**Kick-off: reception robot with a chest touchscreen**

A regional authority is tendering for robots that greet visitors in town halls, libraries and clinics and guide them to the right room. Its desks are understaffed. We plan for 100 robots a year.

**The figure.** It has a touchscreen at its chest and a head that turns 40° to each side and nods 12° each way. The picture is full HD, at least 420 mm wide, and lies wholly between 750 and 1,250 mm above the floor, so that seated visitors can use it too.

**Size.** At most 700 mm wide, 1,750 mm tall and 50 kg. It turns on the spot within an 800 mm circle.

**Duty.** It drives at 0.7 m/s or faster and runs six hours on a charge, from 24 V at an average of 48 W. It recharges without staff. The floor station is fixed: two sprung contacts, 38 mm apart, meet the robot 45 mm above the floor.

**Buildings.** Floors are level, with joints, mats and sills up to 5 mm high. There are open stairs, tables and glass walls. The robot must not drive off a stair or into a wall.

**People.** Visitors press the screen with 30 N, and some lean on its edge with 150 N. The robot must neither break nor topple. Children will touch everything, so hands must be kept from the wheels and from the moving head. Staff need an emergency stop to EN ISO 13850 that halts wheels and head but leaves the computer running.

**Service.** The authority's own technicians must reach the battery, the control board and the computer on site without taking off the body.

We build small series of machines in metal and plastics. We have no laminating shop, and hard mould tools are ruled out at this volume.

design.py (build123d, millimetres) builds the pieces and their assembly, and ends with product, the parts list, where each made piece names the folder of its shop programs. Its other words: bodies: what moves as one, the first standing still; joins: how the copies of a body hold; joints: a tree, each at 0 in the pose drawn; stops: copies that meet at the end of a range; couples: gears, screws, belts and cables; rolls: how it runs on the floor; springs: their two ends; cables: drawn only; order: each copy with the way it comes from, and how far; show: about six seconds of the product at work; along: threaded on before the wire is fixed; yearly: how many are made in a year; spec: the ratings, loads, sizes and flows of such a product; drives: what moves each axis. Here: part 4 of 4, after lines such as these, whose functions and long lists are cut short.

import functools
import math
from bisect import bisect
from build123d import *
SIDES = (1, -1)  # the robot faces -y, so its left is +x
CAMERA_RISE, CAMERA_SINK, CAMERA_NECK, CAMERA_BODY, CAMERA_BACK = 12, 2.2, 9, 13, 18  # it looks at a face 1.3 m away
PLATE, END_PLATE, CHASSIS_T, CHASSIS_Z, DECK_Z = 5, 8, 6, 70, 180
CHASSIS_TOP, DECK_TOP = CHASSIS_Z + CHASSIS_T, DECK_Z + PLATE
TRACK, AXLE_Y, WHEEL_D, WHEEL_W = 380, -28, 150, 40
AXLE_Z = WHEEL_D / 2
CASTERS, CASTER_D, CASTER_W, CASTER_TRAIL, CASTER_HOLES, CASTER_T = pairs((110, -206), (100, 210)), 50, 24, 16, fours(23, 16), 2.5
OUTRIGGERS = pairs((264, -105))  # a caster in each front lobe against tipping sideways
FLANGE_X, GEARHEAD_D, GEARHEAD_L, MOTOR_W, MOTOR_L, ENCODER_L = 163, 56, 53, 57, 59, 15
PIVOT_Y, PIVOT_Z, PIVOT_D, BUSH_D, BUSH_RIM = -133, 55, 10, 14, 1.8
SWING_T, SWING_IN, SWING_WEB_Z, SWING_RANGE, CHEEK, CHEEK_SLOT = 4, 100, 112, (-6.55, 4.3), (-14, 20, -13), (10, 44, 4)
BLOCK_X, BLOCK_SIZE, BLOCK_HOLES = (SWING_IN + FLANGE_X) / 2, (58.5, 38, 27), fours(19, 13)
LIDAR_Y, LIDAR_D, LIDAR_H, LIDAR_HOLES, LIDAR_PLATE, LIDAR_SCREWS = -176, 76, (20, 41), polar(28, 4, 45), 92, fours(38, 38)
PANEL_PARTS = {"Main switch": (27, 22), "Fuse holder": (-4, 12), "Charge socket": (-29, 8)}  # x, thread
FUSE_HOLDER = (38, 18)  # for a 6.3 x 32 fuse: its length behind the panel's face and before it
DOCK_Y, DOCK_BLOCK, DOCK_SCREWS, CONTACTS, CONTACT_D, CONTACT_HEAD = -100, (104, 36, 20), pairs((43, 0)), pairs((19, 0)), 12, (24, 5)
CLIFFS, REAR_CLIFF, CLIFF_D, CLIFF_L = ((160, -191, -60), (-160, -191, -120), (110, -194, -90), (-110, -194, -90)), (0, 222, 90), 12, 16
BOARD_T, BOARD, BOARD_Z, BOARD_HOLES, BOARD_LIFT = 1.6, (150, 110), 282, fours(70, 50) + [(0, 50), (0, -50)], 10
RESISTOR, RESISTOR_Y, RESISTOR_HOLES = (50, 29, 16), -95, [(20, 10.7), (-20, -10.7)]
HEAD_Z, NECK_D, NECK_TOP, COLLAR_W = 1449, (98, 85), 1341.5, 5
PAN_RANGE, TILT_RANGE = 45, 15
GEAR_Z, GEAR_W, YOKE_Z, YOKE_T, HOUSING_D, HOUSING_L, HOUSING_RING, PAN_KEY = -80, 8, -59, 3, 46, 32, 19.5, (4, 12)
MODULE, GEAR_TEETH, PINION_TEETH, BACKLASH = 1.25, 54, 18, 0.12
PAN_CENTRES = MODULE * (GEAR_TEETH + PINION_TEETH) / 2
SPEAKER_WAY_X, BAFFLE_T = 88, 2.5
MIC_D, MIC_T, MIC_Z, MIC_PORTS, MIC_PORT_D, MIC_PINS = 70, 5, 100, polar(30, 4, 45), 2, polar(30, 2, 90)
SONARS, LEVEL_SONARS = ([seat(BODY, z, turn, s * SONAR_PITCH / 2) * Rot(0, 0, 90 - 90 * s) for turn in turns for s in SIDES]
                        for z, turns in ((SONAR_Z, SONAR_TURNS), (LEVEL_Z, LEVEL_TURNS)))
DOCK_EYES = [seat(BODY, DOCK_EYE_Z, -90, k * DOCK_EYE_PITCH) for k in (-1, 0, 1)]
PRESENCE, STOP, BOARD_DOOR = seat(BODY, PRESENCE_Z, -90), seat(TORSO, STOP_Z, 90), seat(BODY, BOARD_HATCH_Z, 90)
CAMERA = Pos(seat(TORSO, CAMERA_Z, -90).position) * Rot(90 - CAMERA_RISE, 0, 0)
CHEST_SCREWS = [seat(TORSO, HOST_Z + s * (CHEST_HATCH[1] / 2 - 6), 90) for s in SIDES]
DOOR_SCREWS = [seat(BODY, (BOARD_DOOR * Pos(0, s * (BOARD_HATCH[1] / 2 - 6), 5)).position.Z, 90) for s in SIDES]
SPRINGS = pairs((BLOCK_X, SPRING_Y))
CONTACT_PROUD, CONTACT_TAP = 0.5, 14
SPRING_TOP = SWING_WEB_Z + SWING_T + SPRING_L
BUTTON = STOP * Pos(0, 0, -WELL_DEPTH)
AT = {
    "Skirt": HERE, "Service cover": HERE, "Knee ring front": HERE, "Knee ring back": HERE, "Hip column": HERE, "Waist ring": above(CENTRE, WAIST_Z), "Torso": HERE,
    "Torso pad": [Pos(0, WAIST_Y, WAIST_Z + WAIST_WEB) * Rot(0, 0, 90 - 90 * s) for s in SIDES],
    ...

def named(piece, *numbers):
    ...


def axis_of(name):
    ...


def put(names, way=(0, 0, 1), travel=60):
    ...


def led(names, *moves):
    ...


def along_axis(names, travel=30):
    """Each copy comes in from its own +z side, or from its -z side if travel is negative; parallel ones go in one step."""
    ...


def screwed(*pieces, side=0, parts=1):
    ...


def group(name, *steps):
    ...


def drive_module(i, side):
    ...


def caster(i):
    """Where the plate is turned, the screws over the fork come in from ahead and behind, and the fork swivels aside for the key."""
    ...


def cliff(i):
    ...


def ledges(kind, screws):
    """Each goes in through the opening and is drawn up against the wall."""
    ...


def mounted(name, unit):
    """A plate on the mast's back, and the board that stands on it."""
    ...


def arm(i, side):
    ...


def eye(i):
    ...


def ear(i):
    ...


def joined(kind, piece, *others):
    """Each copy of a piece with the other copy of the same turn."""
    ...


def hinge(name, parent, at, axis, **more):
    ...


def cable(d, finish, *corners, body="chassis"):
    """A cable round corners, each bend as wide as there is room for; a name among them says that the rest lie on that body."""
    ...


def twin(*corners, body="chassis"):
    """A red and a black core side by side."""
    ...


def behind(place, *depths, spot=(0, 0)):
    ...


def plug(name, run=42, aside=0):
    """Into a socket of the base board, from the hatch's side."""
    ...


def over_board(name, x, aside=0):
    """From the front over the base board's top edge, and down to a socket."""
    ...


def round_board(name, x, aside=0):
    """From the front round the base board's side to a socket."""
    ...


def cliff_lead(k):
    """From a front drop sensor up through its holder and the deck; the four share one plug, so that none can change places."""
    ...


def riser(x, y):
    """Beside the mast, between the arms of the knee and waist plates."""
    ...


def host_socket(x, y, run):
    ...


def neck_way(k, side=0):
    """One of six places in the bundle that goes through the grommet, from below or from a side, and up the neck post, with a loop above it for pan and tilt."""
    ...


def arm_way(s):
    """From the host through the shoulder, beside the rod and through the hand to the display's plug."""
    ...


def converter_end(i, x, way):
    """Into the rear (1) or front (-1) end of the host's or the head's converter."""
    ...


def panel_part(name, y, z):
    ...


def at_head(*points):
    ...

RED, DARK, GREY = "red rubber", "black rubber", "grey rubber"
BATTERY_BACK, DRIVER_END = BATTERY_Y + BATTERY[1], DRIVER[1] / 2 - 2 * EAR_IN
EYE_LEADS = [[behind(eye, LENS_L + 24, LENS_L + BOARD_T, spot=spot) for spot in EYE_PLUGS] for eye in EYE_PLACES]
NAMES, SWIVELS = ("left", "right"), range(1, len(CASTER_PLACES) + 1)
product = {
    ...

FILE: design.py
    "joins": [
        *[[f"{plate}-1", "Mast-1", "weld"] for plate in ("Mast foot", "Knee plate", "Waist plate", "Mast head")],  # MIG fillets
        ["Neck flange-1", "Neck post-1", "weld"],  # TIG fillet
        *joined("crimp", "Rivet nut", *["Skirt-1"] * 7, *["Mast-1"] * 4), *joined("press", "Pivot bush", *named("Pivot block")),
        *joined("press", "Board standoff", "Board plate-1"), *joined("press", "Host standoff", "Host plate-1"), *joined("press", "Display plug", "Display-1"),
        *joined("press", "Dowel", "Mast foot-1", "Mast head-1", "Mast head-1"), *joined("press", "Rest pin", "Mast-1"), *joined("glue", "Cliff sensor", *named("Cliff holder")),
        *joined("press", "Dock contact", "Dock block-1"),
        *joined("press", "Rod dowel", *named("Shoulder bracket")), *joined("crimp", "Cliff nut", "Slot liner-1"), ["Bezel seat-1", "Screen housing-1", "glue"],
        *joined("glue", "Sonar", *["Skirt-1"] * len(SONARS), *["Hip column-1"] * len(LEVEL_SONARS)), *joined("glue", "Dock receiver", "Skirt-1"), ["Presence sensor-1", "Hip column-1", "glue"],  # silicone
        *[join for screw, host in (("Hub screw", "Gearmotor shaft"), ("Wheel screw", "Wheel hub"), ("Gearmotor screw", "Gearmotor"), ("Pinion screw", "Pan pinion"),
                                   ("Horn screw", "Tilt servo horn"), ("Stub screw", "Tilt stub"), ("Tilt axle screw", "Tilt stub")) for join in joined("glue", screw, *named(host))],
        *joined("press", "Pan bearing outer", "Pan housing-1"), ["Tilt bearing outer-1", "Right ear pod-1", "glue"],
        ["Camera-1", "Camera seat-1", "glue"], ["Camera seat-1", "Torso-1", "glue"], ["Neck collar-1", "Neck-1", "glue"],
        ["Stop well-1", "Torso-1", "glue"], ["Battery pad-1", "Battery strap-1", "glue"], ["Screen bezel-1", "Display-1", "glue"],
        *joined("glue", "Torso pad", "Waist ring-1"),
        *[[f"{end} {kind} ledge-1", shell, "glue"] for end in ("Upper", "Lower") for kind, shell in (("hatch", "Torso-1"), ("skirt", "Skirt-1"))],
        *[[f"{side} {a}-1", f"{side} {b}-1", "glue"] for side in ("Left", "Right")
          for a, b in (("upper arm", "arm rod"), ("forearm", "arm rod"), ("elbow", "upper arm"), ("elbow", "forearm"))],  # epoxy
        *[join for piece in ("Left ear pod", "Right ear pod", "Eye lens", "Mouth insert", "Crown seat", "Crown catch") for join in joined("glue", piece, "Head shell-1")],
        *joined("glue", "Ear magnet", "Left ear pod-1", "Right ear pod-1", *named("Ear disc")), *joined("glue", "Pupil", *named("Eye lens")),
        ["Microphone array-1", "Crown-1", "glue"], *joined("glue", "Magnet", *named("Crown seat") * 2, *named("Crown") * 4),
        *[[f"Magnet-{k}", f"Magnet-{k + 4}", "magnet"] for k in (1, 2, 3, 4)], *[[f"Ear magnet-{k}", f"Ear magnet-{k + 6}", "magnet"] for k in range(1, 7)],
    ],
    "joints": [
        *[hinge(f"{side} swing", "chassis", (s * BLOCK_X, PIVOT_Y, PIVOT_Z), (1, 0, 0), range=list(SWING_RANGE)) for s, side in zip(SIDES, NAMES)],
        *[hinge(f"{side} wheel", f"{side} swing", (s * TRACK / 2, AXLE_Y, AXLE_Z), (1, 0, 0)) for s, side in zip(SIDES, NAMES)],
        *[hinge(f"swivel {k}", "chassis", (x, y, CHASSIS_Z - 9), (0, 0, 1)) for k, (x, y) in enumerate(CASTERS + OUTRIGGERS, 1)],
        *[hinge(f"caster {k}", f"swivel {k}", (x, y + CASTER_TRAIL, CASTER_D / 2), (1, 0, 0)) for k, (x, y) in enumerate(CASTERS + OUTRIGGERS, 1)],
        hinge("lidar", "chassis", (0, LIDAR_Y, CHASSIS_TOP + PLATE + 14), (0, 0, 1)),
        # The head's ranges are the controller's; a hand meets the pan stop 5 degrees further on, and the slot's end 1 degree further on
        hinge("head pan", "chassis", (0, 0, HEAD_Z + YOKE_Z + HOUSING_L / 2), (0, 0, 1), range=[-PAN_RANGE, PAN_RANGE]),
        hinge("pan pinion", "head pan", (0, PAN_CENTRES, HEAD_Z + YOKE_Z), (0, 0, 1)),
        hinge("head tilt", "head pan", (0, 0, HEAD_Z), (1, 0, 0), range=[-TILT_RANGE, TILT_RANGE]),
    ],
    "stops": [{"joint": f"{side} swing", "at": at, "between": [f"{side.title()} swing arm-1", f"{stop}-{i}"]}
              for i, side in enumerate(NAMES, 1) for at, stop in zip(SWING_RANGE, ("Spring post", "Spring cap"))],
    "couples": [{"follows": "pan pinion", "drive": "head pan", "ratio": GEAR_TEETH / PINION_TEETH, "between": ["Pan pinion-1", "Pan gear-1"]}],
    "springs": [{"copy": f"Wheel spring-{i}", "from": ["chassis", [*spot, SPRING_TOP]], "to": [f"{side} swing", [*spot, SWING_WEB_Z + SWING_T]]}
                for i, (side, spot) in enumerate(zip(NAMES, SPRINGS), 1)],
    "drives": [
        # 0.191 N m x 28 x 0.8 at 107 rpm, which is 0.84 m/s; twice that torque at the driver's 8 A
        *[{"joint": f"{side} wheel", "by": [f"Gearmotor-{i}", f"Gearmotor shaft-{i}"], "rated": 4.2, "peak": 8.5, "speed": 640} for i, side in enumerate(NAMES, 1)],
        # 0.45 N m x 3 x 0.9 when it holds, a sixth less when it runs
        {"joint": "head pan", "by": ["Pan motor-1", "Pan motor shaft-1"], "rated": 1, "peak": 1.2, "speed": 60},
        {"joint": "head tilt", "by": ["Tilt servo-1", "Tilt servo horn-1"], "rated": 2, "peak": 6, "speed": 45},
        {"joint": "lidar", "by": ["Lidar base-1", "Lidar head-1"], "rated": 0.003, "peak": 0.006, "speed": 3600},
    ],
    "rolls": {"along": [0, -1, 0], "wheels": [*[[f"{side} wheel", f"Tyre-{i}"] for i, side in enumerate(NAMES, 1)], *[[f"caster {k}", f"Caster wheel-{k}"] for k in SWIVELS]]},
    # Rails
    #   24 V, 22 A at peak: battery, 7 cells in series and 4 in parallel > 25 A fuse > main switch > base board
    #   24 V stopped, 19.3 A at peak: two 30 A relays in series > both motor drivers (8 A each) and, over a 5 A fuse, the head's converter.
    #     The stop button, behind a 2 A fuse, feeds both coils and the precharge resistor, so it cuts wheels, pan and tilt. The controller reads
    #     the rail behind each relay, and starts no more if one has stuck. Dropped, the second relay puts the wheel motors on the brake resistor,
    #     0.68 ohm: 330 N for each m/s, so they take all that the tyres grip down to 0.3 m/s, and it stops within 40 mm of a driven stop.
    #     There is no holding brake: the robot works on level floors, its map shuts it off from ramps, and it can be pushed when flat
    #   12 V, 8 A: head's converter > pan motor (1 A) and tilt servo (5 A at stall)
    #   12 V, 8 A: 5 A fuse > host's converter > host and display; and over the base board's 0.5 A fuse > eyes
    #   5 V, 1 A: base board's regulator > controller, sonars, drop sensors, dock receivers, presence sensor. Lidar, camera and microphones: the host's USB
    #   29.4 V, 3 A: socket or dock contacts > base board: a diode and a bleed resistor for each, which keep both dead > 5 A fuse > transistor > shunt > the pack's charge lead,
    #     ahead of the main switch. The controller reads socket, dock, current and the pack's thermistor, ends the charge, and closes no relay while the
    #     socket is live; switched off, the pack's protection board ends the charge
    # Loads
    #   wheel motors with Hall sensors and encoders: one 8 A driver each, 6 mm cable; speed, direction and counts by the 4 mm control cables
    #   pan motor and tilt servo, with their own drivers and encoders: the base board's second serial port, a four-core cable from the one to the other
    #   eyes: a transistor on the base board; sonars, drop sensors, dock receivers, presence sensor, stop button: its inputs, one lead each
    #   host: the base board's first serial port, by a lead with a USB-to-serial converter (5 V) in its plug
    # Every lead ends in a keyed plug behind the board hatch or the chest hatch. On the base board only the two drivers' supply plugs are alike.
    "cables": [
        cable(4, RED, (PANEL_PARTS["Fuse holder"][0], BATTERY_BACK, 132), panel_part("Fuse holder", -27, 30), panel_part("Fuse holder", -27, 5)),
        cable(4, RED, panel_part("Fuse holder", -18, 0) + Vector(5, 0), panel_part("Main switch", -18, 0) - Vector(10, 0)),
        cable(4, RED, panel_part("Main switch", -26, 10), panel_part("Main switch", -26, 44), (46, 175, 146), (50, 145, 160), (50, 145, 244), *plug("battery", aside=2.5)),
        cable(4, DARK, (48, BATTERY_BACK, 118), (48, 226, 118), (56, 224, 146), (58, 175, 146), (58, 145, 160), (58, 145, 238), *plug("battery", aside=-2.5)),
        cable(3, DARK, panel_part("Charge socket", -12, 3), panel_part("Charge socket", -12, 44), (-44, 175, 146), (-50, 142, 160), (-50, 142, 244), *plug("socket", 50)),
        cable(4, GREY, (-48, BATTERY_BACK, 118), (-48, 226, 118), (-56, 224, 146), (-58, 175, 146), (-58, 145, 160), (-58, 145, 250), *plug("charge", 60)),
        *[cable(2.5, colour, (x, DOCK_Y, CHASSIS_Z + CONTACT_PROUD + 5), (x, DOCK_Y, 150), (-91, -78 + s * 3, 150), (-91, -78 + s * 3, 225), *round_board("dock", -92 + s * 2, s * 1.5))
          for (x, y), s, colour in zip(CONTACTS, SIDES, (RED, DARK))],
        *[cable(4, DARK, *plug(f"{name} converter", 50)[::-1], (s * 43, 142, 235), *converter_end(i, 12, 1)) for i, (s, name) in enumerate(zip(SIDES, ("host", "head")))],
        cable(3, GREY, *plug("12 V")[::-1], (17, 142, 240), *converter_end(0, -14, 1)),
        cable(4, DARK, *plug("brake", 46)[::-1], (36, 77, 236), (46, 48, 200), (46, -50, 200), (46, RESISTOR_Y, 194), (RESISTOR[0] / 2, RESISTOR_Y, 194)),
        *[cable(4, DARK, *plug(f"{side} drive", 52)[::-1], (s * 102, 83, 232), (s * 102, 83, 200), (s * 102, DRIVER_END, 200)) for s, side in zip(SIDES, NAMES)],
        *[cable(6, DARK, (s * 66, AXLE_Y, AXLE_Z + MOTOR_W / 2), (s * 66, AXLE_Y, 155), "chassis", (s * 87, 75, 155), (s * 87, 75, 203), (s * 87, DRIVER_END, 203), body=f"{side} swing")
          for s, side in zip(SIDES, NAMES)],
        *[cable(4, GREY, (s * 102, -DRIVER_END, 200), (s * 102, -62, 200), (s * 102, -62, 240), *round_board(f"{side} control", s * 100)) for s, side in zip(SIDES, NAMES)],
        *[cable(2.5, DARK, *behind(SONARS[k], 16, 26), (25 + s * 3, -165, 175), (25 + s * 3, -155, 225), *over_board("front sonars", 27 + s * 1.5, s * 2)) for k, s in enumerate(SIDES)],
        *[cable(2.5, DARK, *behind(SONARS[2 * i + k], 16, 40), (s * 150, -80 + 8 * k, 215), *round_board(f"{side} sonars", s * (92 + 3 * k), 2 * k - 1))
          for i, (s, side) in enumerate(zip(SIDES, NAMES), 1) for k in (0, 1)],
        *[cable(2.5, DARK, *cliff_lead(k)) for k in range(len(CLIFFS))],
        cable(2.5, DARK, *behind(AT["Cliff sensor"][-1], CLIFF_L, CLIFF_L + 6), (0, 200, 60), (41, 40, 60), (41, 3, 60), (41, 3, 85), (41, 10, 152), (80, 79, 152), (80, 79, 290),
              *plug("rear cliff", 48)),
        *[cable(2.5, DARK, *behind(eye, 14, 36), *over_board("dock receivers", 38 + 3 * k, 4 - 4 * k)) for k, eye in enumerate(DOCK_EYES)],
        cable(2.5, DARK, *behind(PRESENCE, 16, 40), (50, -50, 440), (50, -50, 385), *over_board("presence", 52)[1:]),
        *[cable(2.5, DARK, *behind(place, 16, 40), (-66 - a, -30, 465), (-56 - a, 50, 445), (-56 - a, 50, 385), (-52 - a, 85, 372), *plug("level sonars", 54, a))
          for place, a in zip(LEVEL_SONARS, (-7.5, -4.5, -1.5, 1.5, 4.5, 7.5))],
        cable(4, DARK, *behind(BUTTON, 28, spot=(-10, 0)), *behind(BUTTON, 28, spot=(-48, 0)), (48, 8, 1125), (48, 8, 945), *riser(47, 22)[::-1], (57, 85, 360), *plug("stop", 54)),
        cable(5, DARK, *converter_end(0, 3, -1)[::-1], (34, 4, 235), (34, 8, 350), *riser(37, 22), *host_socket(-18, -71, -30)),
        cable(4, GREY, *plug("host")[::-1], (12, 73, 365), *riser(38, 33), *host_socket(2, -71, -30)),
        cable(4, GREY, (0, LIDAR_Y + LIDAR_D / 2, 89), (0, -118, 89), (45, -112, 125), (90, -78, 150), (90, -78, 240), *riser(40, -22), (40, 28, 925), *host_socket(22, -72, -25)),
        cable(3, DARK, *behind(CAMERA, CAMERA_BACK + BOARD_T, 40), (-28, -50, 1185), (-28, 34, 1150), *host_socket(12, 67.5, 18)),
        *[cable(5, DARK, *arm_way(s)) for s in SIDES],
        cable(4, DARK, *converter_end(1, 3, -1)[::-1], (-34, 8, 350), *riser(-37, 22), *neck_way(2, -36), *at_head((0, PAN_CENTRES, 30), (0, PAN_CENTRES, YOKE_Z + 51))),
        cable(2.5, GREY, *plug("head")[::-1], (-13, 73, 365), *riser(-38, 33), *neck_way(5, -42), *at_head((-10, PAN_CENTRES, 24), (-10, PAN_CENTRES, YOKE_Z + 51))),
        cable(4, GREY, *at_head((12, PAN_CENTRES + 8, YOKE_Z + 51), (12, PAN_CENTRES + 8, 26), (28, 2, 30), (28, 2, 10)), body="head pan"),
        *twin(*plug("eyes")[::-1], (-25, 73, 365), *riser(-47, 22), *neck_way(0, -48), "head tilt", *at_head((-20, -40, 30)), *EYE_LEADS[1][1]),
        *twin(*EYE_LEADS[1][0][::-1], *EYE_LEADS[0][1], body="head tilt"),
        cable(3, DARK, *host_socket(-4, 67.5, 12)[::-1], *neck_way(3), "head tilt", *at_head((4, -42, 40), (0, -20, 75), (0, -20, MIC_Z - MIC_T))),
        *[core for s, k in zip(SIDES, (4, 1)) for core in twin(*host_socket(-4 - 8 * s, 67.5, 12)[::-1], *neck_way(k), "head tilt",
                                                               *at_head((s * 40, 0, 50), (s * SPEAKER_WAY_X, 0, 44), (s * SPEAKER_WAY_X, 0, 4), (s * 104, 0, 4)))],
    ],
    "order": [
        *put("Chassis plate-1"),
        *caster(0), *caster(1), *caster(2), *caster(3), *drive_module(0, "left"), *drive_module(1, "right"), *caster(4), *caster(5),
        *cliff(len(CLIFFS)), *put(named("Skirt foot"), (0, 0, -1)), *screwed("Skirt foot screw"),
        *group("dock", put("Dock block-1"), put(named("Dock contact"), (0, 0, -1)), screwed("Contact screw")), *put("@dock", (0, 0, -1)), *screwed("Dock screw"),
        *group("lidar", put("Lidar plate-1"), put(["Lidar base-1", "Lidar head-1"]), screwed("Lidar screw")), *put("@lidar"), *screwed("Lidar plate screw"),
        *group("liner", put("Slot liner-1"), put(named("Cliff nut")), *map(cliff, range(len(CLIFFS)))), *put("@liner", travel=110), *screwed("Liner screw"),
        *group("strap", put("Battery strap-1"), put("Battery pad-1", (0, 0, -1), 90)), *put("@strap", travel=100), *screwed("Strap screw"),
        *put(named("Deck post")), *screwed("Post screw", parts=2),
        *group("deck", put("Deck-1"), put(named("Deck grommet"))), *put("@deck"), *screwed("Post screw", side=1, parts=2),
        *put([*named("Motor driver"), *named("Converter"), "Brake resistor-1"]), *screwed("Driver screw", "Resistor screw"),
        *group("mast", put("Mast-1"), along_axis(["Rest pin-1"], 60), put("Knee plate-1", travel=840), along_axis(["Rest pin-2"], 60), put("Waist plate-1", travel=440),
               put("Mast foot-1", (0, 0, -1)), put("Mast head-1"), put(named("Dowel")[:2], (0, 0, -1)), put(named("Dowel")[2:]),
               along_axis(named("Rivet nut")[7:]), along_axis(["Mast grommet-1"])), *put("@mast"), *screwed("Mast screw"), *mounted("Board", "Base board"),
        *group("skirt", put("Skirt-1"), along_axis(named("Rivet nut")[:7]), along_axis(named("Sonar")[:len(SONARS)] + named("Dock receiver")), ledges("skirt", DOOR_SCREWS)),
        *put("@skirt", travel=1220), *screwed("Skirt screw"), *led("Knee ring front-1", (0, 0, 25), (0, -140, 0)), *led("Knee ring back-1", (0, 0, 25), (0, 140, 0)), *screwed("Knee screw"),
        *group("hips", put("Hip column-1"), along_axis(["Presence sensor-1", *named("Sonar")[len(SONARS):]])), *put("@hips", travel=860), *put("Waist ring-1", travel=410), *screwed("Waist screw"), *put(named("Torso pad")),
        *mounted("Host", "Host computer"),
        *group("torso", put("Torso-1"), group("camera", put("Camera seat-1"), along_axis(["Camera-1"], -30)), led("@camera", axis_of("Camera-1") * -50, (0, 0, -460)),
               group("stop", put("Stop well-1"), along_axis(["Stop button-1", "Stop button cap-1"], 60), along_axis(["Stop button nut-1"], 50)), put("@stop", axis_of("Stop well-1"), 70),
               ledges("hatch", CHEST_SCREWS)), *put("@torso", travel=410),
        *arm(0, "Left"), *arm(1, "Right"),
        *group("neck post", put("Neck flange-1"), put("Neck post-1")), *put("@neck post", travel=90), *screwed("Shoulder screw"),
        *put("Neck-1", travel=200), *screwed("Neck screw"), *put("Neck collar-1", travel=120),
        *group("housing", put("Screen housing-1"), along_axis(["Bezel seat-1"])), *put("@housing", axis_of("Screen housing-1"), 30), *along_axis(["Screen carrier-1"]), *screwed("Hand screw"),
        *group("display", put("Display-1"), along_axis(named("Display plug"), -20)), *put("@display", axis_of("Display-1"), 50), *screwed("Display screw"), *along_axis(["Screen bezel-1"]),
        *group("head", put("Head shell-1"), led("Mouth insert-1", axis_of("Mouth insert-1") * -50, (0, 0, 190)),
               led("Crown catch-1", (0, -30, 0), (0, 0, 140)), *[led(name, (-s * 60, 0, 0), (0, 0, 70)) for s, name in zip(SIDES, named("Crown seat"))],
               put(named("Magnet", 1, 2, 3, 4)), along_axis(["Left ear pod-1", "Right ear pod-1"], 80)),
        *put("@head", travel=110), *eye(0), *eye(1),
        *led("Pan key-1", (10, 0, 0), (0, 0, 200)), *group("gear", put("Pan gear-1"), put("Neck shutter-1", (0, 0, -1)), along_axis(named("Shutter screw"))), *put("@gear", travel=230),
        *group("yoke", put("Pan housing-1"), put(["Pan bearing inner-1", "Pan bearing outer-1"], (0, 0, -1)), put("Bearing spacer-1"), put(["Pan bearing inner-2", "Pan bearing outer-2"]),
               put("Stop sleeve-1"), screwed("Sleeve screw"), put("Head yoke-1", (0, 0, -1), 100), screwed("Housing screw"), put("Tilt stub-1", (-1, 0, 0)), screwed("Stub screw"),
               put(["Pan motor-1", "Pan motor shaft-1"], travel=110), screwed("Pan motor screw"), put("Pan pinion-1", (0, 0, -1)), screwed("Pinion screw"),
               put(["Tilt servo-1", "Tilt servo horn-1"], (1, 0, 0)), screwed("Servo screw")), *put("@yoke", travel=200),
        *put("Pan circlip-1", travel=140), *led("Pan stop-1", (0, 0, 10), (-4, 0, 0), (0, 0, 130)), *put("Pan circlip-2", travel=140),
        *put(["Tilt bearing inner-1", "Tilt bearing outer-1"], (-1, 0, 0), 80), *along_axis(named("Horn screw") + ["Tilt axle screw-1"], 80),
        *along_axis(named("Speaker"), 40), *along_axis(named("Speaker screw")), *ear(0), *ear(1),
        *group("crown", put("Crown-1"), put([*named("Magnet", 5, 6, 7, 8), "Microphone array-1"], (0, 0, -1))), *put("@crown", travel=100), *along_axis(["Crown screw-1"]),
        *put("Battery-1", (0, 1, 0), 220),
        *group("panel", put("Service panel-1"), *[along_axis([f"{name}-1"], 40) + led(f"{name} nut-1", (0, -FUSE_HOLDER[0], 0), (0, 0, 50)) for name in PANEL_PARTS]),
        *put("@panel", (0, 1, 0), 70), *screwed("Panel screw"), *put("Service cover-1", (0, 1, 0), 80), *along_axis(named("Cover screw"), 60),
        # The hatches are closed last, when every lead is plugged in
        *along_axis(["Board hatch-1"]), *put("Chest hatch-1", (0, 1, 0)), *along_axis(named("Hatch screw")),
    ],
    "show": [{"move": {"roll": 600, "lidar": 1440}, "seconds": 2}, {"light": True, "move": {"head pan": 40}, "seconds": 1}, {"move": {"head pan": -40}, "seconds": 1.4},
             {"move": {"head pan": 0, "head tilt": -12}, "seconds": 0.8}, {"move": {"head tilt": 12}, "seconds": 0.7}, {"move": {"head tilt": 0}, "seconds": 0.5}],
    "spec": {"size": [620, 550, 1560], "grams": 40000,
             "volts": 24, "watts": 48, "run_hours": 6,
             "loads": [{"on": "Display-1", "newtons": 30, "way": [0, 1, 0]}, {"on": "Screen housing-1", "newtons": 150, "way": [0, 0, -1]}]},  # a touch, and a guest who leans on it
}
